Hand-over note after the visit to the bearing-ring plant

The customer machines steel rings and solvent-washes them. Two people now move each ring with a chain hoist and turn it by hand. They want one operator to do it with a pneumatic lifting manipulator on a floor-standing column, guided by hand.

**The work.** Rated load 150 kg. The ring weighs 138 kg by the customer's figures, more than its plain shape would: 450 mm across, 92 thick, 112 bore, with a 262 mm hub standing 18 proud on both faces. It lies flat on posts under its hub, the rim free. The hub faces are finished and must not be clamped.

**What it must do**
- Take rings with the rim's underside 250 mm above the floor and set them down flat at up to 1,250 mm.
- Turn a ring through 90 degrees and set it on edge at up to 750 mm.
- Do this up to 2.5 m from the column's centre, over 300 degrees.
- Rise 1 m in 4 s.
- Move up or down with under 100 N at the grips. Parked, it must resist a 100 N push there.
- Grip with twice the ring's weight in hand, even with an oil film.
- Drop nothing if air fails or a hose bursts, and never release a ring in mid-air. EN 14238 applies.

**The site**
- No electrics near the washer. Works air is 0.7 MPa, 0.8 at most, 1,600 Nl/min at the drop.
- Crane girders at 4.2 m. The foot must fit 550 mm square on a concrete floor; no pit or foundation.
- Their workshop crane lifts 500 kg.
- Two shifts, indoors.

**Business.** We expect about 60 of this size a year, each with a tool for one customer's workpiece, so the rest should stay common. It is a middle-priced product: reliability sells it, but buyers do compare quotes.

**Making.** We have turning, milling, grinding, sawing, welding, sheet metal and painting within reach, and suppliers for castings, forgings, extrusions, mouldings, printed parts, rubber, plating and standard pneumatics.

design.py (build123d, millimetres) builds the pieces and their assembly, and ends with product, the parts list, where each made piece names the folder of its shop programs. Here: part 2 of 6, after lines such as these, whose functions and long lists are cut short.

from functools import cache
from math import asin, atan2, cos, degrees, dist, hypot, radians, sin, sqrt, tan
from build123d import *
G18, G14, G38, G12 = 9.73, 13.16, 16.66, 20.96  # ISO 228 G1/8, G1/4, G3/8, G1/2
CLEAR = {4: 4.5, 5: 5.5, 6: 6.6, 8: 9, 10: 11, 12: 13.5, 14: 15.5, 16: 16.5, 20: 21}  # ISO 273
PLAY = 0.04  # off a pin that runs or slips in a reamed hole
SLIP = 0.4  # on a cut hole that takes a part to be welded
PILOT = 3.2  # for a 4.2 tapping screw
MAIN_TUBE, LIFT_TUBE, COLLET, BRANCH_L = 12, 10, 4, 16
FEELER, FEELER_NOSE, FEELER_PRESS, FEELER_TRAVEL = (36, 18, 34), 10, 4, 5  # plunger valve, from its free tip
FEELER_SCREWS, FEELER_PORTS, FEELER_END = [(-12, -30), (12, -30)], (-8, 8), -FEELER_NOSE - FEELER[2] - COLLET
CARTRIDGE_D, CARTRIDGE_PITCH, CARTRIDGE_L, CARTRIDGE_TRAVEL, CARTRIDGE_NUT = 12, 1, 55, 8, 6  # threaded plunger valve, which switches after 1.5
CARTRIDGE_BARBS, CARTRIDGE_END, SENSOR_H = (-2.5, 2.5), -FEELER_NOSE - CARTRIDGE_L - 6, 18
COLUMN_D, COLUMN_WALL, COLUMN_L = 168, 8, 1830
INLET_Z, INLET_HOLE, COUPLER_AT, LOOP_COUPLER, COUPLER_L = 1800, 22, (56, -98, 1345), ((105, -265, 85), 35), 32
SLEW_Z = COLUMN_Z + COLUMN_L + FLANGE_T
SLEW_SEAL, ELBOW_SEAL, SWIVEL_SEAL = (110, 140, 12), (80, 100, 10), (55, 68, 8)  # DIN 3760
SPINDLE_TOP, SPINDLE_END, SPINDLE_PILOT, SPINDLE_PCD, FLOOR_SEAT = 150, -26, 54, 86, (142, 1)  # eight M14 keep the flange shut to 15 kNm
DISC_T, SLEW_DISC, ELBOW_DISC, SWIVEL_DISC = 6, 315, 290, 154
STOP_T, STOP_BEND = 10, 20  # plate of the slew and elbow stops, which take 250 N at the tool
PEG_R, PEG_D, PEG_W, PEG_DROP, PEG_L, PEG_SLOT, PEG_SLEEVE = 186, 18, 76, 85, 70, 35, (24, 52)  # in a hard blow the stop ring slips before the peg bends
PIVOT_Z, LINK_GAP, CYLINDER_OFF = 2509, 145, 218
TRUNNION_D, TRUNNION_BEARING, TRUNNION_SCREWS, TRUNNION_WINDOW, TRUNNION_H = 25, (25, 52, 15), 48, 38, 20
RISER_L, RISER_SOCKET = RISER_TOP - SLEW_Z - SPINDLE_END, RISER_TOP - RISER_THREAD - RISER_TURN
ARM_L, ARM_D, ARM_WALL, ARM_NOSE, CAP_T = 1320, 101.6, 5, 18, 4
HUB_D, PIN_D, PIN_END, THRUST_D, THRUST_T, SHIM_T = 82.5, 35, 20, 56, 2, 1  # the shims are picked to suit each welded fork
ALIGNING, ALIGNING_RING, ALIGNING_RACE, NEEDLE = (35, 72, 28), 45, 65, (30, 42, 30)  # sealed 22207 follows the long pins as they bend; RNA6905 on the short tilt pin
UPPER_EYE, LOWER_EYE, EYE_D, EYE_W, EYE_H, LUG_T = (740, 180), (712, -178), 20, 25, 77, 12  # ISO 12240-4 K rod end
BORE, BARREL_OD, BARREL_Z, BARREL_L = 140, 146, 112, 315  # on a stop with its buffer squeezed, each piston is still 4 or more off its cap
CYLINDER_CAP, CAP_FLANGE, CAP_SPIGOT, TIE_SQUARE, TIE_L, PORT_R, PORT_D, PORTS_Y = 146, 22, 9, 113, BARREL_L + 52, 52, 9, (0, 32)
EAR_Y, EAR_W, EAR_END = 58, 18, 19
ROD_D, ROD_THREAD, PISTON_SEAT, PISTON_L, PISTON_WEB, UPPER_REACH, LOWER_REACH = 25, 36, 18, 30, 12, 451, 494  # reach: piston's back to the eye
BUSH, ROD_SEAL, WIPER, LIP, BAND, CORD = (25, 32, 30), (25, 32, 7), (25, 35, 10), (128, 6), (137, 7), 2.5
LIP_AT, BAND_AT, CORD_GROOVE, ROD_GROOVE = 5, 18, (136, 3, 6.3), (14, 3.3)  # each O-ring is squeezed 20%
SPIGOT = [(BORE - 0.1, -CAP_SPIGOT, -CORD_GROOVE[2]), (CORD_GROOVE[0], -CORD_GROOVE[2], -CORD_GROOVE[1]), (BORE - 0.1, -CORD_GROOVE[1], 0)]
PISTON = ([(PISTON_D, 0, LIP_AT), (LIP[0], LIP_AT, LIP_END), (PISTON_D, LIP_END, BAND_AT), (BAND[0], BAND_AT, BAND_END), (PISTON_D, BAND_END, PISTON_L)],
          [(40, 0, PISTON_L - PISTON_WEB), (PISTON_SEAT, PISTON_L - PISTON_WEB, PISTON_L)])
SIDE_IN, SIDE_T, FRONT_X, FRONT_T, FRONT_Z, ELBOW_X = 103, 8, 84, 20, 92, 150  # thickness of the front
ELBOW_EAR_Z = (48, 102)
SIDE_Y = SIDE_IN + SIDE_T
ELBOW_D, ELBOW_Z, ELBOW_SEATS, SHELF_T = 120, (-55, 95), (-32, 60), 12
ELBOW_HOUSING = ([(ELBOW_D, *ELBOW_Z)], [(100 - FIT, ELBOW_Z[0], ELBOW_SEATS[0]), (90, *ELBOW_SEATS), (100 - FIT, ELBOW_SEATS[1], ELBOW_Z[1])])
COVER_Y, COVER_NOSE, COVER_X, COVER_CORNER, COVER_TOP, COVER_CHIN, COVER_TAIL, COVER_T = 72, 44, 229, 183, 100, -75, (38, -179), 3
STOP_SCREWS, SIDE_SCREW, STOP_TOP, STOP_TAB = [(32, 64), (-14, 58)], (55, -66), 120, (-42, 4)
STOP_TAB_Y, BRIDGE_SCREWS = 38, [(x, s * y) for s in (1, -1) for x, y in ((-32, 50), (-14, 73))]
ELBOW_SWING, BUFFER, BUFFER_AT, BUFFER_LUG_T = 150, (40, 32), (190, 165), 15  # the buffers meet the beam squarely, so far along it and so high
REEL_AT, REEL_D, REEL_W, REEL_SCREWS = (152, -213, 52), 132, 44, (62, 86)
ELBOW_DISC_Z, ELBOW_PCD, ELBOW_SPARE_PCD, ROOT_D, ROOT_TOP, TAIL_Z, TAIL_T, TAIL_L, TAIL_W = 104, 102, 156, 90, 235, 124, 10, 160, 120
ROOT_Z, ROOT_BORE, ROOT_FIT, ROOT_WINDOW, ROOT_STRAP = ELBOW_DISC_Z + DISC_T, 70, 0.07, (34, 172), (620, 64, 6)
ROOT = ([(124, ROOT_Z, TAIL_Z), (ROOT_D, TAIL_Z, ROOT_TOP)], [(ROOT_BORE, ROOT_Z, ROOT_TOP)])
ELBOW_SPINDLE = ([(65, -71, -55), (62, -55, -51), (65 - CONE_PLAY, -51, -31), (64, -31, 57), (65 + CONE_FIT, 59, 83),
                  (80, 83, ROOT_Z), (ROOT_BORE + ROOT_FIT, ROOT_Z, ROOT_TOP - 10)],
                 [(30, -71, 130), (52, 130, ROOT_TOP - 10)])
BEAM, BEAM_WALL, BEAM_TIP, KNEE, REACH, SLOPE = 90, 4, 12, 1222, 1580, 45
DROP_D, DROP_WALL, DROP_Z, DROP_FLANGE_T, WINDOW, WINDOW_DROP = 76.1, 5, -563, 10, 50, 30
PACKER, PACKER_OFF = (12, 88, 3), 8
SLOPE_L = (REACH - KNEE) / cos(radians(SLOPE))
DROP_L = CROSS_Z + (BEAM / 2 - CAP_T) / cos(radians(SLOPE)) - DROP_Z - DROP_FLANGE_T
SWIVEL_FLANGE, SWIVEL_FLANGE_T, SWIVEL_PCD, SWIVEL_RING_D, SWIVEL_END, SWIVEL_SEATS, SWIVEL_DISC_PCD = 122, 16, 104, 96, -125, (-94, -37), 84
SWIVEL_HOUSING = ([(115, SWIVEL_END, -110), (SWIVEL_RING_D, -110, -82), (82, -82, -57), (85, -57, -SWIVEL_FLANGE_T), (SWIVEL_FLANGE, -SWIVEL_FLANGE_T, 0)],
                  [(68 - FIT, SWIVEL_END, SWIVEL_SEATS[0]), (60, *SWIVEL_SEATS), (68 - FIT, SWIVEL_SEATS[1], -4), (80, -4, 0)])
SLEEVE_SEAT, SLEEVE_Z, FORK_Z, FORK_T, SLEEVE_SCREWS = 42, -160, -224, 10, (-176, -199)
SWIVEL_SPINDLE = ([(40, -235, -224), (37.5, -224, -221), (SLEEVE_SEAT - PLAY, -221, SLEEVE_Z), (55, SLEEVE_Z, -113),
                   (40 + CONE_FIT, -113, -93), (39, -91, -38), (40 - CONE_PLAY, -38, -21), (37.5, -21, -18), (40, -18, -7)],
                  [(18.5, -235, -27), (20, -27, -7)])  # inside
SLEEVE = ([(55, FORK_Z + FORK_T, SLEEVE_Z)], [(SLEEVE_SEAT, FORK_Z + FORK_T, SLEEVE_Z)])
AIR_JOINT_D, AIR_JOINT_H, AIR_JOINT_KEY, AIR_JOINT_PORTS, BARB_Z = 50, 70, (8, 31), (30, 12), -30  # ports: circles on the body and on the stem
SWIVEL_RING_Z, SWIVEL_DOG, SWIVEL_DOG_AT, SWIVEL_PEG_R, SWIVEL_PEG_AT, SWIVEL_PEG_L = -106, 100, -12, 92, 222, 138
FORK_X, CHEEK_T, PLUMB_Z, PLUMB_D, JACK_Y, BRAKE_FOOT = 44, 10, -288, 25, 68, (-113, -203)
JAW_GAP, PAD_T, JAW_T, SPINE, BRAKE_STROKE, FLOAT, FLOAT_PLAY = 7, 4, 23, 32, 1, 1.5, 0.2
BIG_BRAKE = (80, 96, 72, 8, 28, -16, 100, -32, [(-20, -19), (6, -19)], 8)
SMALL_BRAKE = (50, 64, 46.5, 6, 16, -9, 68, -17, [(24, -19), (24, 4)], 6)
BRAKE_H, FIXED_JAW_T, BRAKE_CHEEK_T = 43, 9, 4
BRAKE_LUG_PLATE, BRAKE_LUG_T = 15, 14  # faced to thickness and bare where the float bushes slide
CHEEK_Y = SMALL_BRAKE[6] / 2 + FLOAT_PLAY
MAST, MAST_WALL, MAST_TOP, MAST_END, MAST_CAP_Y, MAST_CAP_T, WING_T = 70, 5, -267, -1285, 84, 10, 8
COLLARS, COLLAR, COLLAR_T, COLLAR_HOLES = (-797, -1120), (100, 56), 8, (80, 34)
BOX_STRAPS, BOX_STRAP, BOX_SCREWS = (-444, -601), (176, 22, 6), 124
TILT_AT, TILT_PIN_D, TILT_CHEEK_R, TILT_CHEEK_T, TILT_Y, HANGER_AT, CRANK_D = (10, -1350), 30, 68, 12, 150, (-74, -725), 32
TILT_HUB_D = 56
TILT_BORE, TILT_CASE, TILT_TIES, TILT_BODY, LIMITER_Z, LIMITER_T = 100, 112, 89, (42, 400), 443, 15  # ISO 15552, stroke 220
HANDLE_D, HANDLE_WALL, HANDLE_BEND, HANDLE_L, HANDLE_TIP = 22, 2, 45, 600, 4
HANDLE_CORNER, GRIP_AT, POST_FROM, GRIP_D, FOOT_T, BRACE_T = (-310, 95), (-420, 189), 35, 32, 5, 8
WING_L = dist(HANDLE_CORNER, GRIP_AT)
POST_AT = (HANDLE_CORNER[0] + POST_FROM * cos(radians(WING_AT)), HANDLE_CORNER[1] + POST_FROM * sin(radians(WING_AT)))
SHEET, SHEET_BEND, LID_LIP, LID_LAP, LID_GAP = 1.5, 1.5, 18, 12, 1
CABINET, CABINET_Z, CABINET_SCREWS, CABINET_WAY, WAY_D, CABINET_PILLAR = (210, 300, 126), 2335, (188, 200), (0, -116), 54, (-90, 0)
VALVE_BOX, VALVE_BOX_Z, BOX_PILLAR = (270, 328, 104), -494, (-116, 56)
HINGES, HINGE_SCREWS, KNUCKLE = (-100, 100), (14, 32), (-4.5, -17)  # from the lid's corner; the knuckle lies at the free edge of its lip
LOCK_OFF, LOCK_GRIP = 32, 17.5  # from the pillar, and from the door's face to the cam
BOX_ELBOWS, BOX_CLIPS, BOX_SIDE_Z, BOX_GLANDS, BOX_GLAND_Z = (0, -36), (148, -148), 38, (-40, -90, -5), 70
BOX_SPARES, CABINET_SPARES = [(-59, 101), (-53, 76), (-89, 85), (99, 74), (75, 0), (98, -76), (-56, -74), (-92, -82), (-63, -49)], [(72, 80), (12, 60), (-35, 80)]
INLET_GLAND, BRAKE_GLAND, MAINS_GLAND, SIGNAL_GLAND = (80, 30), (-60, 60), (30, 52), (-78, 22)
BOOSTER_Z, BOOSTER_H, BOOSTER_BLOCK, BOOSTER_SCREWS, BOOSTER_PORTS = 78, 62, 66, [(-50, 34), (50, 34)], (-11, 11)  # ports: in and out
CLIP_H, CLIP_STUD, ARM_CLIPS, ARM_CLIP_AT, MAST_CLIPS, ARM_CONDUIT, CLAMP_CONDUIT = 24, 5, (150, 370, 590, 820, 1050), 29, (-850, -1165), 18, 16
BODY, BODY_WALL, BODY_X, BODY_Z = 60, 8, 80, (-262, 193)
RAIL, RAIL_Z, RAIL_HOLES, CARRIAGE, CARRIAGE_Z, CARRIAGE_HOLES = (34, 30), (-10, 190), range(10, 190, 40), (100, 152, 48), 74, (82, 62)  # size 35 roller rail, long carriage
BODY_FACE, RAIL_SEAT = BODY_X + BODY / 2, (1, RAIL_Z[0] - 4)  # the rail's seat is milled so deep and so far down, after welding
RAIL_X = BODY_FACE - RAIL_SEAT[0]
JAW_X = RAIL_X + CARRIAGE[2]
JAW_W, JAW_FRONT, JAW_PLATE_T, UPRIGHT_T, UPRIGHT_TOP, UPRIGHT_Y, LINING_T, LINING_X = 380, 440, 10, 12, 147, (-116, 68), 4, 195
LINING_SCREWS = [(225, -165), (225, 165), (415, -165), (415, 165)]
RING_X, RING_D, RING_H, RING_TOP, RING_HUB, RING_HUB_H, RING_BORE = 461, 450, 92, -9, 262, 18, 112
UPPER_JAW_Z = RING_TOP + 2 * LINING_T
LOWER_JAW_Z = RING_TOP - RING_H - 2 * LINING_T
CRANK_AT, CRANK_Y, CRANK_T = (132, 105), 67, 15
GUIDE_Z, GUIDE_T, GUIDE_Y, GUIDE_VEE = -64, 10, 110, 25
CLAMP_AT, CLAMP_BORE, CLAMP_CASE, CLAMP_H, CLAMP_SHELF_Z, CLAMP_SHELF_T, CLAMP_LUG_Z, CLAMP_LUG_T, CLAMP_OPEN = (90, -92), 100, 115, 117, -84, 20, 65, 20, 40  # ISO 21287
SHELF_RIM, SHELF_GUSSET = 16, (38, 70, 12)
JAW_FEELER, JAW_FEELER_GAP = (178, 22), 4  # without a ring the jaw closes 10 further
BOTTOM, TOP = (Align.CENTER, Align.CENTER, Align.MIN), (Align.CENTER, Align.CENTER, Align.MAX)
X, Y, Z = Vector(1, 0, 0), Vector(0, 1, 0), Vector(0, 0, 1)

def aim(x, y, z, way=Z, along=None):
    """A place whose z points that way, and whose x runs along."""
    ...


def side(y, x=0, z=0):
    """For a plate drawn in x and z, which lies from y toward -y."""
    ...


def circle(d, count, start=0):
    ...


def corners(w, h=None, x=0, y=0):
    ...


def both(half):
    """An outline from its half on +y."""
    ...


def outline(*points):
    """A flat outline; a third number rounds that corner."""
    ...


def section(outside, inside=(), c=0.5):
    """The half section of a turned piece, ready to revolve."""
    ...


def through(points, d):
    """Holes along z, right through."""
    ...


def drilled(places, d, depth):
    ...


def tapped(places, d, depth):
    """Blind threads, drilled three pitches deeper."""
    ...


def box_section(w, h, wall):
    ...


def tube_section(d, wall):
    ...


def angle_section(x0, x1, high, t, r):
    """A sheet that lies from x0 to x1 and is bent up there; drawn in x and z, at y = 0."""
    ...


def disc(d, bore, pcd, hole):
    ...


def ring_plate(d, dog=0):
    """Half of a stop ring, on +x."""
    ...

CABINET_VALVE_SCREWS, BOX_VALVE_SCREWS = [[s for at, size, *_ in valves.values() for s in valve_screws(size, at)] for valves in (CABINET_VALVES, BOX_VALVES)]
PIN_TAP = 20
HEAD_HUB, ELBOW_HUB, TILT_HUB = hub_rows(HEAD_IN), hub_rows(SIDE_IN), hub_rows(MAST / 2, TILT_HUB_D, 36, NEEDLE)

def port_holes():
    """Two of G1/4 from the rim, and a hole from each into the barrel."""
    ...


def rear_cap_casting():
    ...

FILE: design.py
def make_rear_cap():
    with BuildPart() as p:
        add(rear_cap_casting())
        revolve(section(SPIGOT, c=0), Axis.Z)
        chamfer(p.edges().group_by(Axis.Z)[0], 0.5)
        through(corners(TIE_SQUARE), 10)
        drilled([side(-CYLINDER_CAP / 2, z=BARREL_Z)], TRUNNION_D, CYLINDER_CAP)
        drilled([aim(EAR_END + 1, s * EAR_Y, BARREL_Z, X) for s in (-1, 1)], 6, EAR_END)  # set screws
        port_holes()
    return p.part


BARREL = ([(BARREL_OD, 0, BARREL_L)], [(BORE, 0, BARREL_L)])


def make_barrel():
    with BuildPart() as p:
        revolve(section(*BARREL, c=0.8), Axis.Z)
    return p.part


def make_piston():
    with BuildPart() as p:
        revolve(section(*PISTON), Axis.Z)
    return p.part


def rod_rows(reach):
    """From the piston's back: M16 x 1.5 for the piston nut, whose run-out holds an O-ring, and M20 x 1.5 for the rod end."""
    web, collar = PISTON_L - PISTON_WEB, reach - EYE_H - 10
    return ([(16, 1, web), (ROD_GROOVE[0], web, web + ROD_GROOVE[1]), (PISTON_SEAT - PLAY, web + ROD_GROOVE[1], PISTON_L), (ROD_D - PLAY, PISTON_L, collar - 3), (17.5, collar - 3, collar), (20, collar, collar + ROD_THREAD)],)


UPPER_ROD, LOWER_ROD = rod_rows(UPPER_REACH), rod_rows(LOWER_REACH)


def make_upper_rod():
    with BuildPart() as p:
        revolve(section(*UPPER_ROD), Axis.Z)
    return p.part


def make_lower_rod():
    with BuildPart() as p:
        revolve(section(*LOWER_ROD), Axis.Z)
    return p.part


# ======== Elbow

def make_elbow_side():
    low = -LINK_GAP
    with BuildPart() as p:
        extrude(outline((FRONT_X, FRONT_Z), (-24, 86, 10), (-42, 0, 60), (-42, low - 41, 40), (30, low - 41, 31), (62, -FRONT_Z, 8), (FRONT_X, -FRONT_Z)), SIDE_T)
        through([(0, 0), (0, low)], PIN_D)
        through([*STOP_SCREWS, SIDE_SCREW], 8)
        through([(38, -36)], 5)
    return p.part


def make_elbow_front():
    """Between the sides; it takes the forearm's 4.6 kNm from both shelves."""
    with BuildPart() as p:
        Box(2 * SIDE_IN, 2 * FRONT_Z, FRONT_T, align=BOTTOM)
    return p.part


def make_elbow_ear():
    """Carries the brake and the hose reel."""
    low, high = ELBOW_EAR_Z
    with BuildPart() as p:
        extrude(outline((-SIDE_Y, low), (-SIDE_Y, high), (REEL_AT[1] - 16, high, 8), (REEL_AT[1] - 16, low, 8)), BRAKE_LUG_T, dir=Z)
        extrude(float_slots([(-ELBOW_DISC / 2 - x, ELBOW_DISC_Z + DISC_T / 2 + z) for x, z in BIG_BRAKE[8]], BIG_BUSH), BRAKE_LUG_T, mode=Mode.SUBTRACT)
        through([(REEL_AT[1], z) for z in REEL_SCREWS], CLEAR[8])
    return p.part


def make_elbow_shelf():
    """About the elbow axis."""
    y, nose = COVER_Y - COVER_T - 1, COVER_X - COVER_T - ELBOW_X
    with BuildPart() as p:
        extrude(outline(*both([(FRONT_X - ELBOW_X, y), (COVER_CORNER - ELBOW_X - 3, y, 5), (nose, COVER_NOSE - 4, 5)])), SHELF_T)
        through([(0, 0)], ELBOW_D + 0.1)
        tapped([aim(nose, 0, SHELF_T / 2, X)], 5, 10.5)
    return p.part


def make_elbow_housing():
    with BuildPart() as p:
        revolve(section(*ELBOW_HOUSING), Axis.Z)
    return p.part


SHELVES = (ELBOW_Z[0] + 5, ELBOW_Z[1] - 5 - SHELF_T)


def cover_shape(t):
    """The cover's outside, or with t the room in it."""
    rake = atan2(COVER_CHIN - COVER_TAIL[1], COVER_X - COVER_TAIL[0])
    lift, rear = t / cos(rake), COVER_TAIL[0] - t
    with BuildPart() as p:
        plan = outline(*both([(rear, COVER_Y - t), (COVER_CORNER - 0.3 * t, COVER_Y - t), (COVER_X - t, COVER_NOSE - 0.6 * t)]))
        extrude(Pos(0, 0, COVER_TOP + t) * plan, 300, dir=-Z)
        split(bisect_by=Plane((COVER_X, 0, COVER_CHIN + lift), z_dir=(-sin(rake), 0, cos(rake))))
    return p.part


def make_elbow_cover():
    back = FRONT_X + 0.5
    with BuildPart() as p:
        add(cover_shape(0))
        fillet([e for e in p.edges() if e.center().X > COVER_TAIL[0] + 1 and e.center().Z < COVER_TOP - 1], 2.5)
        add(cover_shape(COVER_T), mode=Mode.SUBTRACT)
        extrude(Plane.XZ * outline((0, COVER_TOP), (back, COVER_TOP), (back, -FRONT_Z - 2), (COVER_TAIL[0], -FRONT_Z - 2), (COVER_TAIL[0], COVER_TAIL[1] + 12), (0, COVER_TAIL[1] + 12)), COVER_Y, both=True, mode=Mode.SUBTRACT)
        drilled([side(-COVER_Y, z=-LINK_GAP)], HUB_D + 7.5, 2 * COVER_Y)
        drilled([aim(COVER_X, 0, z + SHELF_T / 2, X) for z in SHELVES], CLEAR[5], COVER_T)
    return p.part


def elbow_stop(far):
    """x toward the elbow, y up, z inward."""
    x0, x1 = STOP_TAB
    reach = SIDE_Y + STOP_T - STOP_TAB_Y
    with BuildPart() as p:
        extrude(Rot(0, 0, 90) * angle_section(88, STOP_TOP, reach, STOP_T, STOP_BEND).moved(Pos(0, -x0)), x1 - x0, dir=X)
        extrude(outline((x0, 70), (-28, 42, 8), (48, 50, 10), (48, 78, 10), (x1, 88), (x0, 88)), STOP_T, dir=Z)
        through(STOP_SCREWS, CLEAR[8])
        drilled([aim(x, STOP_TOP, SIDE_Y + STOP_T - y, Y) for x, y in BRIDGE_SCREWS[:2]], CLEAR[8], STOP_T)
        if far:
            mirror(about=Plane.YZ, mode=Mode.REPLACE)
    return p.part


def make_left_elbow_stop():
    return elbow_stop(False)


def make_right_elbow_stop():
    return elbow_stop(True)


def make_buffer_bridge():
    """Ties both stops together under their tabs."""
    with BuildPart() as p:
        extrude(outline(*both([(-88, 44, 10), (STOP_TAB[0], 84, 10), (0, 84, 6)])), STOP_T)
        through(BRIDGE_SCREWS, 8)
    return p.part


def make_buffer_lug():
    """About the buffer."""
    r, foot = BUFFER[0] / 2, STOP_TOP - STOP_T - BUFFER_AT[1]
    with BuildPart() as p:
        extrude(outline((-r, foot), (r, foot), (r, r, 15), (-r, r, 15)), BUFFER_LUG_T)
        through([(0, 0)], 8)
    return p.part


# ======== Brakes: each caliper is screwed to bushes that float in upright slots, so that both pads bear

def bush_rows(d, flange, t, plate, screw):
    long = plate + 2 * FLOAT_PLAY
    return [(d, 0, long), (flange, long, long + t)], [(screw + 0.5, 0, long + t)]


BIG_BUSH, SMALL_BUSH = bush_rows(14, 22, 3, BRAKE_LUG_T, 8), bush_rows(10, 16, 2, BRAKE_CHEEK_T, 6)
BIG_BUSH_L, SMALL_BUSH_L = BIG_BUSH[1][0][2], SMALL_BUSH[1][0][2]


def float_slots(points, bush):
    wide = bush[0][0][0] + 2 * FLOAT_PLAY
    with BuildSketch() as s:
        with Locations(*points):
            SlotOverall(wide + 2 * FLOAT, wide, rotation=90)
    return s.sketch


def float_bush(outside, inside):
    with BuildPart() as p:
        revolve(section(outside), Axis.Z)
        through([(0, 0)], inside[0][0])
    return p.part


def make_big_float_bush():
    return float_bush(*BIG_BUSH)


def make_small_float_bush():
    return float_bush(*SMALL_BUSH)


SPACER_L = ELBOW_X - BIG_BRAKE[6] / 2 - FRONT_X - FLOAT_PLAY
BRAKE_SPACER = ([(22, 0, SPACER_L)], [(8.5, 0, SPACER_L)])


def make_brake_spacer():
    with BuildPart() as p:
        revolve(section(*BRAKE_SPACER), Axis.Z)
    return p.part


def caliper(bore, case, square, screw, pad, pad_x, wide, jaw_x, holes, side_screw):
    inner, low, high = pad_x - case / 2 - 2, -JAW_GAP - JAW_T, JAW_GAP + FIXED_JAW_T
    with BuildPart() as p:
        profile = outline((inner, low, 2), (SPINE, low, 2), (SPINE, high, 4), (jaw_x, high, 2), (jaw_x, JAW_GAP), (3, JAW_GAP, 3), (3, -JAW_GAP, 3), (inner, -JAW_GAP))
        extrude(Plane.XZ * profile, wide / 2, both=True)
        drilled([aim(pad_x, 0, low, -Z)], pad + 0.5, JAW_T)
        tapped([aim(x, y, low, -Z) for x, y in corners(square, x=pad_x)], screw, 2.5 * screw)
        tapped([aim(x, s * wide / 2, z, s * Y) for x, z in holes for s in (-1, 1)], side_screw, 2.5 * side_screw)
    return p.part


def make_big_caliper():
    return caliper(*BIG_BRAKE)


def make_small_caliper():
    return caliper(*SMALL_BRAKE)


# ======== Forearm

def make_elbow_spindle():
    """Pressed into the root once the forearm is welded and bored, window on window."""
    with BuildPart() as p:
        revolve(section(*ELBOW_SPINDLE), Axis.Z)
        drilled([aim(ROOT_D / 2, 0, ROOT_WINDOW[1], X)], ROOT_WINDOW[0], ROOT_D / 2)
    return p.part


def make_root():
    with BuildPart() as p:
        revolve(section(*ROOT), Axis.Z)
        drilled([Pos(x, y, TAIL_Z) for x, y in circle(ELBOW_PCD, 4, 45)], 8, TAIL_Z - ROOT_Z)
        drilled([aim(ROOT_D / 2, 0, ROOT_WINDOW[1], X)], ROOT_WINDOW[0], ROOT_D / 2)
    return p.part


def make_root_strap():
    """Doubles the beam's tension flange, which halves the stress in the root's weld."""
    long, wide, t = ROOT_STRAP
    with BuildPart() as p:
        extrude(outline(*both([(0.4 * ROOT_D, wide / 2), (long / 4, wide / 2), (long, wide / 5, 10)])), t)
        through([(0, 0)], ROOT_D)
    return p.part


def make_elbow_disc():
    with BuildPart() as p:
        add(disc(ELBOW_DISC, ELBOW_SEAL[0] + SLIP, ELBOW_PCD, CLEAR[8]))
        through(circle(ELBOW_SPARE_PCD, 4), CLEAR[8])
    return p.part


def make_tail():
    with BuildPart() as p:
        extrude(outline(*both([(-TAIL_L, TAIL_W / 2, 12), (20, TAIL_W / 2, 30), (110, 30, 10)])), TAIL_T)
        through([(0, 0)], ROOT_D + SLIP)
    return p.part


def make_beam():
    with BuildPart() as p:
        extrude(Plane.YZ.offset(BEAM_TIP) * box_section(BEAM, BEAM, BEAM_WALL), KNEE + BEAM)
        split(bisect_by=Plane((KNEE, 0, 0), z_dir=(-cos(radians(SLOPE / 2)), 0, sin(radians(SLOPE / 2)))))
        through([(0, 0)], ROOT_D)
    return p.part


def slanted(d):
    """A round of that size where the slope cuts it."""
    with BuildSketch() as s:
        Ellipse(d / 2 / cos(radians(SLOPE)), d / 2)
    return s.sketch


SLOPE_COPES = [SLOPE_L - z * tan(radians(SLOPE)) for z in (BEAM / 2, BEAM_WALL - BEAM / 2)]


def make_slope():
    with BuildPart() as p:
        extrude(Plane.YZ.offset(-BEAM) * box_section(BEAM, BEAM, BEAM_WALL), SLOPE_L + 2 * BEAM)
        split(bisect_by=Plane((0, 0, 0), z_dir=(cos(radians(SLOPE / 2)), 0, sin(radians(SLOPE / 2)))))
        split(bisect_by=Plane((SLOPE_L, 0, 0), z_dir=(-cos(radians(SLOPE)), 0, -sin(radians(SLOPE)))))
        for x, way in zip(SLOPE_COPES, (Z, -Z)):  # square to each wall, which leaves a vee for the weld
            extrude(Pos(x, 0) * slanted(DROP_D), BEAM, dir=way, mode=Mode.SUBTRACT)
    return p.part


def make_slope_packer():
    """Closes the gap between the slope's side and the narrower drop tube, so that the seam runs all round."""
    with BuildPart() as p:
        Box(*PACKER, align=BOTTOM)
    return p.part


def make_drop_tube():
    with BuildPart() as p:
        extrude(tube_section(DROP_D, DROP_WALL), DROP_L + DROP_D)
        split(bisect_by=Plane((0, 0, DROP_L), z_dir=(-sin(radians(SLOPE)), 0, -cos(radians(SLOPE)))))
        drilled([aim(-DROP_D / 2, 0, DROP_L - WINDOW_DROP, -X)], WINDOW, DROP_D / 2)
    return p.part


def make_drop_cap():
    with BuildPart() as p:
        extrude(slanted(DROP_D - 2), CAP_T)
    return p.part


def make_drop_flange():
    with BuildPart() as p:
        Cylinder(SWIVEL_FLANGE / 2, DROP_FLANGE_T, align=BOTTOM)
        through([(0, 0)], AIR_JOINT_D + 2)
        Box(AIR_JOINT_KEY[1] + 1, AIR_JOINT_KEY[0] + SLIP, DROP_FLANGE_T, align=(Align.MIN, Align.CENTER, Align.MIN), mode=Mode.SUBTRACT)  # keeps the air joint from turning
        through(circle(SWIVEL_PCD, 8, 22.5), 8)
    return p.part


# ======== Tool swivel and plumb fork

def make_swivel_housing():
    with BuildPart() as p:
        revolve(section(*SWIVEL_HOUSING), Axis.Z)
        drilled([Pos(x, y) for x, y in circle(SWIVEL_PCD, 8, 22.5)], CLEAR[8], SWIVEL_FLANGE_T)
        tapped([aim(x, y, SWIVEL_END, -Z) for x, y in circle(SWIVEL_DISC_PCD, 4)], 6, 12)
    return p.part


def make_swivel_spindle():
    with BuildPart() as p:
        revolve(section(*SWIVEL_SPINDLE), Axis.Z)
    return p.part

def make_swivel_disc():
    return disc(SWIVEL_DISC, 62, SWIVEL_DISC_PCD, CLEAR[6])


def make_swivel_dog_plate():
    return ring_plate(SWIVEL_RING_D, SWIVEL_DOG)


def make_swivel_ring_plate():
    return ring_plate(SWIVEL_RING_D)


def make_fork_sleeve():
    with BuildPart() as p:
        revolve(section(*SLEEVE), Axis.Z)
        for z in SLEEVE_SCREWS:
            drilled([side(-30, z=z)], 6, 60)
    return p.part


SWIVEL_PEG_XY = circle(2 * SWIVEL_PEG_R, 1, SWIVEL_PEG_AT)[0]
SWIVEL_PEG = ([(16, -20, -3), (13.5, -3, 0), (PEG_SLEEVE[0], 0, SWIVEL_PEG_L - PEG_SLEEVE[1]), (PEG_D, SWIVEL_PEG_L - PEG_SLEEVE[1], SWIVEL_PEG_L)],)


def make_fork_plate():
    x, (px, py) = FORK_X + CHEEK_T + 4, SWIVEL_PEG_XY
    front = both([(-20, 54, 8), (-16, JACK_Y + 15, 10), (16, JACK_Y + 15, 10), (20, 54, 8), (x, 54, 6)])
    with BuildPart() as p:
        extrude(outline((-130, 42, 6), (-x, 54, 10), *front, (px + 22, -54, 6), (px + 18, py - 18, 14), (px - 18, py - 18, 14), (px - 26, -48, 8), (-130, -42, 6)), FORK_T, dir=Z)
        through([(0, 0)], SLEEVE_SEAT + 1)
        through([(0, JACK_Y), (0, -JACK_Y)], 10)
        through([SWIVEL_PEG_XY], CLEAR[16])
    return p.part


def make_swivel_peg():
    with BuildPart() as p:
        revolve(section(*SWIVEL_PEG), Axis.Z)
    return p.part


def make_fork_cheek():
    """About the plumb pin."""
    high = FORK_Z - PLUMB_Z
    with BuildPart() as p:
        extrude(outline((-47, high), (-21, -29, 26), (21, -29, 26), (47, high)), CHEEK_T)
        through([(0, 0)], PLUMB_D)
        through([(-17, 28), (17, 28)], 5)
    return p.part


def make_brake_foot():
    with BuildPart() as p:
        Box(22, 22, 2 * CHEEK_Y, align=BOTTOM)
        through([(0, 0)], CLEAR[8])
    return p.part


SWIVEL_BRAKE_Z = SWIVEL_END - DISC_T / 2
BRAKE_CHEEK_HOLES = [(-SWIVEL_DISC / 2 - x, SWIVEL_BRAKE_Z + z) for x, z in SMALL_BRAKE[8]]


def make_brake_cheek():
    x, z = BRAKE_FOOT
    with BuildPart() as p:
        extrude(outline((x - 12, z - 10, 6), (x + 13, z - 10, 6), (-85, -160, 20), (-85, -112, 5), (-110, -112, 5), (-138, -134, 8)), BRAKE_CHEEK_T)
        extrude(float_slots(BRAKE_CHEEK_HOLES, SMALL_BUSH), BRAKE_CHEEK_T, mode=Mode.SUBTRACT)
        through([BRAKE_FOOT], CLEAR[8])
    return p.part


# ======== Mast

def make_mast():
    """z is up and 0 at the swivel, as it hangs."""
    with BuildPart() as p:
        extrude(Pos(0, 0, MAST_END) * box_section(MAST, MAST, MAST_WALL), MAST_TOP - MAST_END)
        drilled([aim(MAST / 2, 0, PLUMB_Z, X)], PLUMB_D + 1, MAST)
        drilled([side(-MAST / 2, z=z) for z in MAST_CLIPS], CLIP_STUD, MAST_WALL)
    return p.part


def make_mast_cap():
    with BuildPart() as p:
        with BuildSketch():
            RectangleRounded(MAST + 2 * WING_T, 2 * MAST_CAP_Y, 8)
        extrude(amount=MAST_CAP_T)
    return p.part


def make_mast_wing():
    """About the plumb pin."""
    high = MAST_TOP - PLUMB_Z
    with BuildPart() as p:
        extrude(outline((-MAST_CAP_Y + 8, high), (-MAST_CAP_Y + 8, high - 10, 6), (-22, -36, 20), (22, -36, 20), (MAST_CAP_Y - 8, high - 10, 6), (MAST_CAP_Y - 8, high)), WING_T)
        through([(0, 0)], PLUMB_D)
    return p.part


def make_box_strap():
    w, h, t = BOX_STRAP
    with BuildPart() as p:
        with BuildSketch():
            RectangleRounded(w, h, 3)
        extrude(amount=t)
        through([(-BOX_SCREWS / 2, 0), (BOX_SCREWS / 2, 0)], 6)
        through([(-w / 2 + 9, 0), (w / 2 - 9, 0)], CLEAR[6])
    return p.part


def make_hanger_plate():
    """About the tilt cylinder's eye; the stud passes through one on each side of the mast."""
    front = 22 - HANGER_AT[0]
    with BuildPart() as p:
        extrude(outline((-28, -36, 14), (front, -36, 5), (front, 36, 5), (-28, 36, 14)), CRANK_T)
        through([(0, 0)], CRANK_D + 0.1)
    return p.part


def make_hanger_rib():
    with BuildPart() as p:
        extrude(outline((0, 0), (41, 0), (41, 3), (0, 19)), 8)
    return p.part


def stud_rows(start):
    shoulder = TILT_Y - EYE_W / 2 - 0.2
    return ([(CRANK_D, start, shoulder), (EYE_D - PLAY, shoulder, TILT_Y + EYE_W / 2 + 0.2)],)


HANGER_STUD, CRANK_STUD = stud_rows(-MAST / 2 - CRANK_T), stud_rows(CRANK_Y)


def stud(rows):
    with BuildPart() as p:
        revolve(section(*rows), Axis.Z)
        tapped([aim(0, 0, rows[0][-1][2])], 10, PIN_TAP)
    return p.part


def make_hanger_stud():
    return stud(HANGER_STUD)


def make_tilt_cheek():
    """About the tilt pin."""
    x = -TILT_AT[0]
    with BuildPart() as p:
        with BuildSketch() as s:
            Circle(TILT_CHEEK_R)
            add(outline((x - 24, 0), (x + 24, 0), (x + 24, 165, 6), (x - 24, 165, 6)))
            fillet([v for v in s.vertices() if 40 < v.Y < TILT_CHEEK_R + 1], 25)
        extrude(amount=TILT_CHEEK_T)
        through([(0, 0)], TILT_PIN_D)
    return p.part


def make_collar_plate():
    with BuildPart() as p:
        with BuildSketch():
            RectangleRounded(*COLLAR, 6)
        extrude(amount=COLLAR_T)
        through(corners(*COLLAR_HOLES), CLEAR[8])
    return p.part


def make_limiter_plate():
    reach = TILT_TIES / sqrt(2)
    with BuildPart() as p:
        extrude(outline(*both([(-reach - 14, 10, 9), (0, 32, 30), (reach + 14, 10, 9)])), LIMITER_T)
        through([(0, 0)], ROD_D + 1)
        through([(-reach, 0), (reach, 0)], CLEAR[10])
    return p.part


# ======== Handle frame: z from its top bar

def make_handle_bow():
    (cx, cy), (gx, gy) = HANDLE_CORNER, GRIP_AT
    with BuildPart() as p:
        with BuildLine() as path:
            FilletPolyline((gx, gy, -HANDLE_L), (gx, gy, 0), (cx, cy, 0), (cx, -cy, 0), (gx, -gy, 0), (gx, -gy, -HANDLE_L), radius=HANDLE_BEND)
        sweep(Pos(gx, gy, -HANDLE_L) * tube_section(HANDLE_D, HANDLE_WALL), path.wire())
    return p.part


STRUT_L = -HANDLE_CORNER[0] - MAST / 2 - COLLAR_T


def coped_tube(length):
    """Along x, from the axis of the tube that it meets."""
    with BuildPart() as p:
        extrude(Plane.YZ.offset(HANDLE_TIP) * tube_section(HANDLE_D, HANDLE_WALL), length - HANDLE_TIP)
        through([(0, 0)], HANDLE_D)
    return p.part


def make_handle_post():
    return coped_tube(HANDLE_L)


def make_handle_strut():
    return coped_tube(STRUT_L)


def make_handle_brace():
    x, y = POST_AT
    with BuildPart() as p:
        extrude(outline(*both([(x - 9, y - 7), (x + 9, y - 7), (x + 9, 14, 25), (-MAST / 2 - COLLAR_T, 14)])), BRACE_T)
        through([(x, y), (x, -y)], HANDLE_D)
    return p.part


def make_handle_foot():
    long = WING_L - POST_FROM
    with BuildPart() as p:
        with BuildSketch():
            with Locations((long / 2, 0)):
                SlotCenterToCenter(long, 28)
        extrude(amount=FOOT_T)
        through([(0, 0), (long, 0)], CLEAR[6])
    return p.part


# ======== Cabinets: trays with open corners, z up from the back

def tray(w, h, deep):
    r = SHEET + SHEET_BEND
    with BuildPart() as p:
        Box(w - 2 * r, h - 2 * r, SHEET, align=BOTTOM)
        for turn, (out, along) in zip((0, 90, 180, 270), [(w, h), (h, w)] * 2):
            extrude(Rot(0, 0, turn) * angle_section(out / 2 - r - 5, out / 2, deep, SHEET, SHEET_BEND), along / 2 - r - 0.5, both=True)
    return p.part


def lid_size(box):
    return box[0] + 2 * (SHEET + LID_GAP), box[1] + 2 * (SHEET + LID_GAP), LID_LIP


def door_z(box):
    return box[2] + LID_LIP - LID_LAP


def hinge_holes(box):
    drilled([aim(box[0] / 2, y, door_z(box) - HINGE_SCREWS[1], X) for y in HINGES], PILOT, SHEET)


def door(box, pillar_at):
    w, h, deep = lid_size(box)
    with BuildPart() as p:
        add(tray(w, h, deep))
        through([(-pillar_at[0] - LOCK_OFF, pillar_at[1])], CLEAR[16])
        through([(-w / 2 + HINGE_SCREWS[0], y) for y in HINGES], PILOT)
    return p.part


def make_cabinet():
    w, h, _ = CABINET
    with BuildPart() as p:
        add(tray(*CABINET))
        through([*corners(*CABINET_SCREWS), CABINET_PILLAR], CLEAR[6])
        through(CABINET_VALVE_SCREWS, CLEAR[5])
        through([CABINET_WAY], WAY_D)
        hinge_holes(CABINET)
        drilled([aim(x, h / 2, z, Y) for x, z in BOOSTER_SCREWS], PILOT, SHEET)
        drilled([aim(BRAKE_GLAND[0], -h / 2, BRAKE_GLAND[1], -Y), aim(w / 2, *MAINS_GLAND, X), aim(SIGNAL_GLAND[0], h / 2, SIGNAL_GLAND[1], Y)], CLEAR[16], SHEET)
        drilled([aim(INLET_GLAND[0], h / 2, INLET_GLAND[1], Y)], CLEAR[20], SHEET)
        drilled([aim(-w / 2, y, z, -X) for y, z in CABINET_SPARES], CLEAR[4], SHEET)
    return p.part


def make_cabinet_door():
    return door(CABINET, CABINET_PILLAR)


BOX_STRAP_HOLES = [(x, z - VALVE_BOX_Z) for x in (-BOX_SCREWS / 2, BOX_SCREWS / 2) for z in BOX_STRAPS]


def make_valve_panel():
    """It carries every valve and every tube's entry, so that the cover opens freely."""
    w, h, _ = VALVE_BOX
    with BuildPart() as p:
        add(tray(*VALVE_BOX))
        through([*BOX_STRAP_HOLES, BOX_PILLAR], CLEAR[6])
        through(BOX_VALVE_SCREWS, CLEAR[5])
        through(BOX_SPARES, CLEAR[4])
        hinge_holes(VALVE_BOX)
        drilled([aim(-w / 2, y, BOX_SIDE_Z, -X) for y in BOX_ELBOWS], CLEAR[20], SHEET)
        drilled([aim(-w / 2, y, BOX_SIDE_Z, -X) for y in BOX_CLIPS], CLEAR[CLIP_STUD], SHEET)
        drilled([aim(x, -h / 2, BOX_GLAND_Z, -Y) for x in BOX_GLANDS], CLEAR[16], SHEET)
    return p.part


def make_valve_cover():
    return door(VALVE_BOX, BOX_PILLAR)


# ======== Clamp

def make_clamp_body():
    with BuildPart() as p:
        extrude(Pos(0, 0, BODY_Z[0]) * box_section(BODY, BODY, BODY_WALL), BODY_Z[1] - BODY_Z[0])
        with Locations((RAIL_X - BODY_X, 0, RAIL_SEAT[1])):
            Box(BODY, BODY, BODY_Z[1] - RAIL_SEAT[1], align=(Align.MIN, Align.CENTER, Align.MIN), mode=Mode.SUBTRACT)
        drilled([aim(BODY / 2, 0, z, X) for z in RAIL_HOLES], 8, BODY_WALL)
        drilled([side(-BODY / 2, x, BODY_Z[0] - FEELER_PRESS - z) for x, z in FEELER_SCREWS], 4, BODY_WALL)
        tapped([Pos(0, s * (BODY - BODY_WALL) / 2, BODY_Z[1]) for s in (-1, 1)], 5, 10)
    return p.part


def make_rail_stop():
    with BuildPart() as p:
        extrude(outline(*both([(-BODY / 2, BODY / 2 + 2, 6), (BODY / 2, BODY / 2 + 2, 6), (BODY / 2 + RAIL[1] + 3, RAIL[0] / 2 + 4, 4)])), 4)
        through([(0, s * (BODY - BODY_WALL) / 2) for s in (-1, 1)], CLEAR[5])
    return p.part


def make_tilt_lug():
    with BuildPart() as p:
        extrude(outline(*both([(-38, 30, 26), (BODY_X - BODY / 2, 58)])), 10)
        through([(0, 0)], TILT_HUB_D + 0.1)
    return p.part


def make_tilt_hub():
    with BuildPart() as p:
        revolve(section(*TILT_HUB), Axis.Z)
    return p.part


def make_crank_stub():
    with BuildPart() as p:
        extrude(box_section(BODY - 20, BODY, 4), CRANK_Y - BODY / 2)
    return p.part


def make_crank_plate():
    """About the crank stud."""
    back = BODY_X - CRANK_AT[0] - 26
    with BuildPart() as p:
        extrude(outline(*both([(back, 36, 8), (-20, 36, 20), (25, 20, 16)])), CRANK_T)
        through([(0, 0)], CRANK_D + 0.1)
    return p.part


def make_crank_stud():
    return stud(CRANK_STUD)


def make_clamp_shelf():
    """About the clamp cylinder. It wraps the body and is welded all round."""
    x, y, r = BODY_X - CLAMP_AT[0], -CLAMP_AT[1], BODY / 2 + SHELF_RIM
    with BuildPart() as p:
        with BuildSketch():
            add(outline((-60, -60, 12), (60, -60, 12), (60, y - BODY / 2, 30), (x + r, y + r, 24), (x - r, y + r, 24), (-60, y - BODY / 2, 30)))
            with Locations((x, y)):
                RectangleRounded(BODY + SLIP, BODY + SLIP, 2 * BODY_WALL, mode=Mode.SUBTRACT)
        extrude(amount=CLAMP_SHELF_T)
        through([(0, 0)], 32)
        through(corners(TILT_TIES), CLEAR[10])
    return p.part


def make_shelf_gusset():
    """Props the shelf against the body's side."""
    long, high, t = SHELF_GUSSET
    with BuildPart() as p:
        extrude(outline((7, 0), (long, 0), (long, 8), (8, high), (0, high), (0, 7)), t)
    return p.part


def make_jaw_bracket():
    with BuildPart() as p:
        top = LOWER_JAW_Z - JAW_PLATE_T
        extrude(outline((BODY_FACE, top), (BODY_FACE, BODY_Z[0] + 12), (BODY_FACE + 15, BODY_Z[0] + 12, 8), (318, top - 14, 8), (318, top)), 10)
    return p.part


RING_FEELER_X = RING_X - RING_D / 2 + FEELER_PRESS


def make_ring_guide():
    """A vee between the jaws centres the rim and carries the feelers of ring and jaw."""
    apex = RING_X - (RING_D / 2 + 0.5) / cos(radians(GUIDE_VEE))
    tip = apex + GUIDE_Y * tan(radians(GUIDE_VEE))
    half = [(BODY_FACE, 14), (165, 24, 30), (tip - 22, GUIDE_Y, 6), (tip, GUIDE_Y, 3)]
    with BuildPart() as p:
        extrude(outline(*half, (apex, 0, 10), *both(half)[len(half):]), GUIDE_T, dir=Z)
        through([(RING_FEELER_X + z, y) for y, z in FEELER_SCREWS], 4)
        through([JAW_FEELER], CARTRIDGE_D)
    return p.part


def jaw_outline(back, inset=0):
    """Clears the ring's hub; two windows show the grip."""
    y = JAW_W / 2 - inset
    with BuildSketch() as s:
        add(outline(*both([(back, y, 6), (JAW_FRONT - inset, y, 12)])))
        with Locations((RING_X, 0)):
            Circle(RING_HUB / 2 + 4, mode=Mode.SUBTRACT)
        for k in (-1, 1):
            add(outline((255, k * 44, 4), (255, k * 112, 4), (344, k * 112, 4), (308, k * 46, 4)), mode=Mode.SUBTRACT)
    return s.sketch


def make_jaw_plate():
    with BuildPart() as p:
        extrude(jaw_outline(JAW_X), JAW_PLATE_T)
        through(LINING_SCREWS, 4)
    return p.part


def make_lining_plate():
    with BuildPart() as p:
        extrude(jaw_outline(LINING_X, 2), LINING_T)
        with Locations(*[(x, y, LINING_T) for x, y in LINING_SCREWS]):
            CounterSinkHole(CLEAR[4] / 2, 4.5, counter_sink_angle=90)
    return p.part


def make_lining():
    with BuildPart() as p:
        extrude(jaw_outline(LINING_X, 2), LINING_T)
        through(LINING_SCREWS, 10)
    return p.part


JAW_TOP = UPPER_JAW_Z + JAW_PLATE_T


def make_jaw_upright():
    y, (left, right) = JAW_W / 2 - 2, UPRIGHT_Y
    with BuildPart() as p:
        extrude(outline((-y, JAW_TOP), (y, JAW_TOP), (y, JAW_TOP + 14, 8), (right, 77, 10), (right, UPRIGHT_TOP, 10), (left, UPRIGHT_TOP, 10), (left, 77, 10), (-y, JAW_TOP + 14, 8)), UPRIGHT_T)
        through(corners(*CARRIAGE_HOLES, y=CARRIAGE_Z), CLEAR[10])
    return p.part


def make_jaw_rib():
    with BuildPart() as p:
        extrude(outline((0, 0), (72, 0), (72, 6), (6, UPRIGHT_TOP - JAW_TOP - 6), (0, UPRIGHT_TOP - JAW_TOP - 6)), 10)
    return p.part


def make_jaw_lug():
    """About the clamp cylinder's rod."""
    with BuildPart() as p:
        extrude(outline(*both([(-26, 24, 20), (JAW_X - CLAMP_AT[0], 24)])), CLAMP_LUG_T)
        through([(0, 0)], 19)  # the rod finds its own line in this
    return p.part


# ======== Standard parts

HEXAGON = {5: (8, 3.5, 4.7), 6: (10, 4, 5.2), 8: (13, 5.3, 6.8), 10: (16, 6.4, 8.4), 12: (18, 7.5, 10.8), 14: (21, 8.8, 12.8), 16: (24, 10, 14.8), 20: (30, 12.5, 18)}  # flats, head, nut
SOCKET = {4: (7, 3), 5: (8.5, 4), 6: (10, 5), 8: (13, 6), 10: (16, 8), 12: (18, 10), 14: (21, 12)}  # head, key
BUTTON = {5: (9.5, 2.75, 3), 6: (10.5, 3.3, 4), 8: (14, 4.4, 5), 10: (17.5, 5.5, 6)}


def hexagon(flats):
    with BuildSketch() as s:
        RegularPolygon(flats / 2, 6, major_radius=False)
    return s.sketch


def hexagon_head(flats, high):
    c = 0.06 * flats
    extrude(hexagon(flats), high)
    revolve(Plane.XZ * outline((0, 0), (flats / 2, 0), (flats / 2 + 2 * c, 1.5 * c), (flats / 2 + 2 * c, high - 1.5 * c), (flats / 2, high), (0, high)), Axis.Z, mode=Mode.INTERSECT)


@cache
def hex_screw(d, length):
    with BuildPart() as p:
        hexagon_head(*HEXAGON[d][:2])
        Cylinder(d / 2, length, align=TOP)
    return p.part


@cache
def cap_screw(d, length):
    with BuildPart() as p:
        revolve(section([(d, -length, 0), (SOCKET[d][0], 0, d)], c=0.3), Axis.Z)
        extrude(Pos(0, 0, d / 2) * hexagon(SOCKET[d][1]), d, mode=Mode.SUBTRACT)
    return p.part


@cache
def button_screw(d, length):
    head, high, key = BUTTON[d]
    with BuildPart() as p:
        revolve(Plane.XZ * outline((0, -length), (d / 2, -length), (d / 2, 0), (head / 2, 0), (head / 2, 0.3 * high), (0.3 * head, high, high), (0, high)), Axis.Z)
        extrude(Pos(0, 0, 0.4 * high) * hexagon(key), d, mode=Mode.SUBTRACT)
    return p.part


@cache
def sunk_screw(d, length):
    r = 1.12 * d
    with BuildPart() as p:
        revolve(Plane.XZ * outline((0, -length), (d / 2, -length), (d / 2, d / 2 - r), (r, 0), (0, 0)), Axis.Z)
        extrude(hexagon(0.6 * d), -0.4 * d, mode=Mode.SUBTRACT)
    return p.part


@cache
def tapping_screw(length):
    with BuildPart() as p:
        revolve(section([(4.2, -length, 0), (8, 0, 3)], c=0.6), Axis.Z)
    return p.part


@cache
def threaded_rod(d, length):
    with BuildPart() as p:
        revolve(section([(d, -length, 0)]), Axis.Z)
    return p.part


@cache
def set_screw(d, length, point, key):
    with BuildPart() as p:
        revolve(Plane.XZ * outline((0, -length), (point / 2, -length), (d / 2, (d - point) / 2 - length), (d / 2, 0), (0, 0)), Axis.Z)
        extrude(hexagon(key), -key, mode=Mode.SUBTRACT)
    return p.part


@cache
def nut(d, high=None):
    with BuildPart() as p:
        hexagon_head(HEXAGON[d][0], high or HEXAGON[d][2])
        through([(0, 0)], d)
    return p.part


@cache
def ring(bore, d, high, c=0):
    """Washers, bushes, needle bearings, grips."""
    with BuildPart() as p:
        revolve(section([(d, 0, high)], [(bore, 0, high)], c), Axis.Z)
    return p.part


@cache
def flanged_bush(bore, d, long, flange, t):
    """From the flange's back, into -z."""
    with BuildPart() as p:
        revolve(section([(d, -long, 0), (flange, 0, t)], [(bore, -long, t)], 0.3), Axis.Z)
    return p.part


def race(bore, d):
    return bore / 2 + 0.66 * (d - bore) / 2, d / 2 - 0.12 * (d - bore) / 2


@cache
def aligning_outer():
    """About the middle of its spherical race."""
    with BuildPart() as p:
        revolve(section([(ALIGNING[1], -ALIGNING[2] / 2, ALIGNING[2] / 2)]), Axis.Z)
        Sphere(ALIGNING_RACE / 2, mode=Mode.SUBTRACT)
    return p.part


@cache
def aligning_inner():
    """With both rows of rollers."""
    with BuildPart() as p:
        Sphere(ALIGNING_RACE / 2 - 0.05)
        Cylinder(ALIGNING_RACE, ALIGNING[2] - 4, mode=Mode.INTERSECT)
        Cylinder(ALIGNING_RING / 2, ALIGNING[2])
        through([(0, 0)], ALIGNING[0])
    return p.part


@cache
def bearing_cup(bore, d, wide, cup):
    """Its back is at z = 0."""
    small, large = race(bore, d)
    with BuildPart() as p:
        revolve(Plane.XZ * outline((small, 0), (d / 2 - 1, 0), (d / 2, 1), (d / 2, cup), (large, cup)), Axis.Z)
    return p.part


@cache
def bearing_cone(bore, d, wide, cup):
    """With its rollers; its back is at z = wide."""
    small, large = race(bore, d)
    r, rib = bore / 2, bore / 2 + 0.5 * (d - bore) / 2
    with BuildPart() as p:
        revolve(Plane.XZ * outline((r, 1), (r + 1, 0.5), (small - 3, 0.5), (small - 0.03, 0.5), (large - 0.05, cup), (rib, cup + 2), (rib, wide), (r + 1, wide), (r, wide - 1)), Axis.Z)
    return p.part


@cache
def lock_nut(d, pitch, outside, wide):
    with BuildPart() as p:
        revolve(section([(outside - 8, 0, 2), (outside, 2, wide)], [(d, 0, wide)]), Axis.Z)
        with PolarLocations(outside / 2, 4):
            Box(6, 8, wide, align=BOTTOM, mode=Mode.SUBTRACT)
    return p.part


@cache
def lip_seal(bore, d, wide):
    r, big = bore / 2, d / 2
    w = (big - r) / 4
    with BuildPart() as p:
        revolve(Plane.XZ * outline((r, 0.2 * wide), (r + w, 0), (r + 1.6 * w, 0), (r + 1.6 * w, 0.65 * wide), (big - w, 0.65 * wide), (big - w, 0), (big, 0), (big, wide), (r + w / 2, wide), (r, 0.45 * wide)), Axis.Z)
    return p.part


@cache
def piston_seal():
    """A U-ring, open toward -z."""
    r, big, wide = LIP[0] / 2, BORE / 2, LIP[1] - 0.4
    with BuildPart() as p:
        revolve(Plane.XZ * outline((r, 0), (r + 1.8, 0), ((r + big) / 2, 3), (big - 1.8, 0), (big, 0), (big, 1), (big - 0.6, wide), (r, wide)), Axis.Z)
    return p.part


@cache
def o_ring(bore, cord):
    with BuildPart() as p:
        Torus((bore + cord) / 2, cord / 2)
    return p.part


@cache
def rod_end(bore, wide, high, head, thread):
    """The ball's axis is y; the shank runs down from the eye."""
    with BuildPart() as p:
        revolve(section([(1.7 * bore, -high, 10 - high), (1.4 * bore, 10 - high, -0.3 * head)], c=1), Axis.Z)
        with Locations(side(0)):
            Sphere(head / 2)
        for s in (-1, 1):
            extrude(Plane.YZ * outline((s * 0.36 * wide, head), (s * head, head), (s * head, -1.3 * head), (s * 0.36 * wide, -0.5 * head)), head, both=True, mode=Mode.SUBTRACT)
        with Locations(side(0)):
            Cylinder(0.65 * bore, wide)
            Cylinder(bore / 2 + 0.01, 2 * wide, mode=Mode.SUBTRACT)
        drilled([aim(0, 0, -high, -Z)], thread, 1.6 * thread)
    return p.part


@cache
def buffer():
    d, high = BUFFER
    with BuildPart() as p:
        revolve(Plane.XZ * outline((0, -12), (4, -12), (4, 0), (d / 2, 0), (d / 2, 3), (0.4 * d, high, 8), (0, high)), Axis.Z)
    return p.part


@cache
def tube_plug(d):
    with BuildPart() as p:
        revolve(section([(d + 0.4, -8, 0), (d + 8, 0, 2)]), Axis.Z)
        drilled([aim(0, 0, -8, -Z)], d - 5, 8)
    return p.part


# ======== Air units

@cache
def elbow_fitting(thread, tube, stem=8):
    """Push-in swivel elbow: thread toward -z, tube toward +x."""
    high = 8 + 0.8 * tube
    with BuildPart() as p:
        extrude(hexagon(thread + 3), 5)
        revolve(section([(thread, -stem, 0), (tube + 4, 0, high + tube / 2 + 2)]), Axis.Z)
        with Locations(aim(0, 0, high, X)):
            Cylinder(tube / 2 + 1.8, 2 * tube, align=BOTTOM)
        drilled([aim(2 * tube, 0, high, X)], 0.8 * tube, 2 * tube)
        drilled([aim(0, 0, -stem, -Z)], 0.75 * tube, stem + high)
    return p.part


def branch(tube, turn):
    """The mouth of a banjo's 4 mm branch, so far round from its tube."""
    return Rot(0, 0, turn) * aim(BRANCH_L, 0, 1.3 * tube + 18, X)


@cache
def banjo(thread, tube, stem, *turns):
    """An elbow with a valve in its head, screwed straight into a cylinder's port."""
    with BuildPart() as p:
        add(elbow_fitting(thread, tube, stem))
        revolve(section([(thread + 3, 1.3 * tube + 9, 1.3 * tube + (24 if turns else 15))], c=1), Axis.Z)
        for turn in turns:
            with Locations(branch(tube, turn)):
                Cylinder(3.8, BRANCH_L, align=TOP)
    return p.part


@cache
def feeler_body():
    """It lies on its -y face."""
    with BuildPart() as p:
        with Locations((0, 0, -FEELER_NOSE)):
            Box(*FEELER, align=TOP)
        with Locations(*[(x, 0, FEELER_END) for x in FEELER_PORTS]):
            Cylinder(3.8, COLLET, align=BOTTOM)
        drilled([Pos(0, 0, -FEELER_NOSE)], 8.1, 14)
        drilled([Pos(0, 0, -FEELER_NOSE - 14)], 11.1, 6 + FEELER_TRAVEL)
        drilled([side(-FEELER[1] / 2, x, z) for x, z in FEELER_SCREWS], CLEAR[4], FEELER[1])
    return p.part


@cache
def feeler_plunger():
    with BuildPart() as p:
        revolve(section([(11, -FEELER_NOSE - 20, -FEELER_NOSE - 14), (8, -FEELER_NOSE - 14, 0)], c=0), Axis.Z)
        fillet(p.edges().group_by(Axis.Z)[-1], 3.5)
    return p.part


@cache
def cartridge_body():
    """Threaded all along, from its plunger's free tip."""
    with BuildPart() as p:
        revolve(section([(CARTRIDGE_D, -FEELER_NOSE - CARTRIDGE_L, -FEELER_NOSE)]), Axis.Z)
        with Locations(*[(x, 0, CARTRIDGE_END) for x in CARTRIDGE_BARBS]):
            Cylinder(1.6, 8, align=BOTTOM)
        drilled([Pos(0, 0, -FEELER_NOSE)], 6.1, 12)
        drilled([Pos(0, 0, -FEELER_NOSE - 12)], 8.1, 4 + CARTRIDGE_TRAVEL)
    return p.part


@cache
def cartridge_plunger():
    with BuildPart() as p:
        revolve(section([(8, -FEELER_NOSE - 16, -FEELER_NOSE - 12), (6, -FEELER_NOSE - 12, 0)], c=0), Axis.Z)
        fillet(p.edges().group_by(Axis.Z)[-1], 2.5)
    return p.part


@cache
def breather():
    """Excess-flow valve under a sintered cap."""
    with BuildPart() as p:
        extrude(hexagon(17), 10)
        revolve(section([(G14, -8, 0), (14, 0, 16)], c=1), Axis.Z)
    return p.part


@cache
def port_plug():
    with BuildPart() as p:
        revolve(section([(G14, -8, 0), (18, 0, 3)]), Axis.Z)
        extrude(Pos(0, 0, 3) * hexagon(6), -6, mode=Mode.SUBTRACT)
    return p.part


@cache
def dump_valve():
    """Its relief and silencer point along +x, under its pilot."""
    with BuildPart() as p:
        add(banjo(G14, LIFT_TUBE, 8, 0))
        with Locations(aim(2 * LIFT_TUBE, 0, 8 + 0.8 * LIFT_TUBE, X)):
            Cylinder(8, 24, align=BOTTOM)
    return p.part


SENSOR_PORTS = [aim(s * BRANCH_L, 0, SENSOR_H / 2, s * X) for s in (-1, 1)]


@cache
def stroke_sensor():
    """Sits between a cylinder's port and its fitting."""
    with BuildPart() as p:
        extrude(hexagon(16), SENSOR_H)
        Cylinder(G18 / 2, 5, align=TOP)
        with Locations(*SENSOR_PORTS):
            Cylinder(3.8, BRANCH_L, align=TOP)
        drilled([Pos(0, 0, SENSOR_H)], G18, 7)
        through([(0, 0)], 4)
    return p.part


INLET_L = COLUMN_D / 2 + 10 - 24


@cache
def inlet_elbow():
    """Long G3/8 elbow; it also keeps the rotary joint from turning."""
    with BuildPart() as p:
        Cylinder(G38 / 2, INLET_L + 22, align=BOTTOM)
        with Locations(aim(0, 0, INLET_L + 14, -Y)):
            Cylinder(8, 26, align=BOTTOM)
        drilled([aim(0, 0, 0, -Z)], 11, INLET_L + 18)
        drilled([aim(0, -26, INLET_L + 14, -Y)], 10, 26)
    return p.part


@cache
def hose_coupler():
    with BuildPart() as p:
        revolve(section([(19, 0, 12), (16, 12, 20), (19, 20, COUPLER_L)], [(MAIN_TUBE, 0, COUPLER_L)], 1), Axis.Z)
    return p.part

@cache
def slew_joint_body():
    """Single passage, G3/8; z from the spindle's end."""
    port = INLET_Z - SLEW_Z - SPINDLE_END
    with BuildPart() as p:
        revolve(section([(48, port - 18, -16)], c=2), Axis.Z)
        drilled([Pos(0, 0, -16)], 18.1, 50)
        drilled([side(-24, z=port)], G38, 14)
        drilled([side(-24, z=port)], 11, 29)
        drilled([Pos(0, 0, -16)], 10, -16 - port)
    return p.part


@cache
def slew_joint_stem():
    with BuildPart() as p:
        extrude(Pos(0, 0, -14) * hexagon(24), 14)
        revolve(section([(18, -65.9, -14), (G38, -14, 14), (G14, 14, RISER_L)], c=0.3), Axis.Z)
        through([(0, 0)], 10)
    return p.part
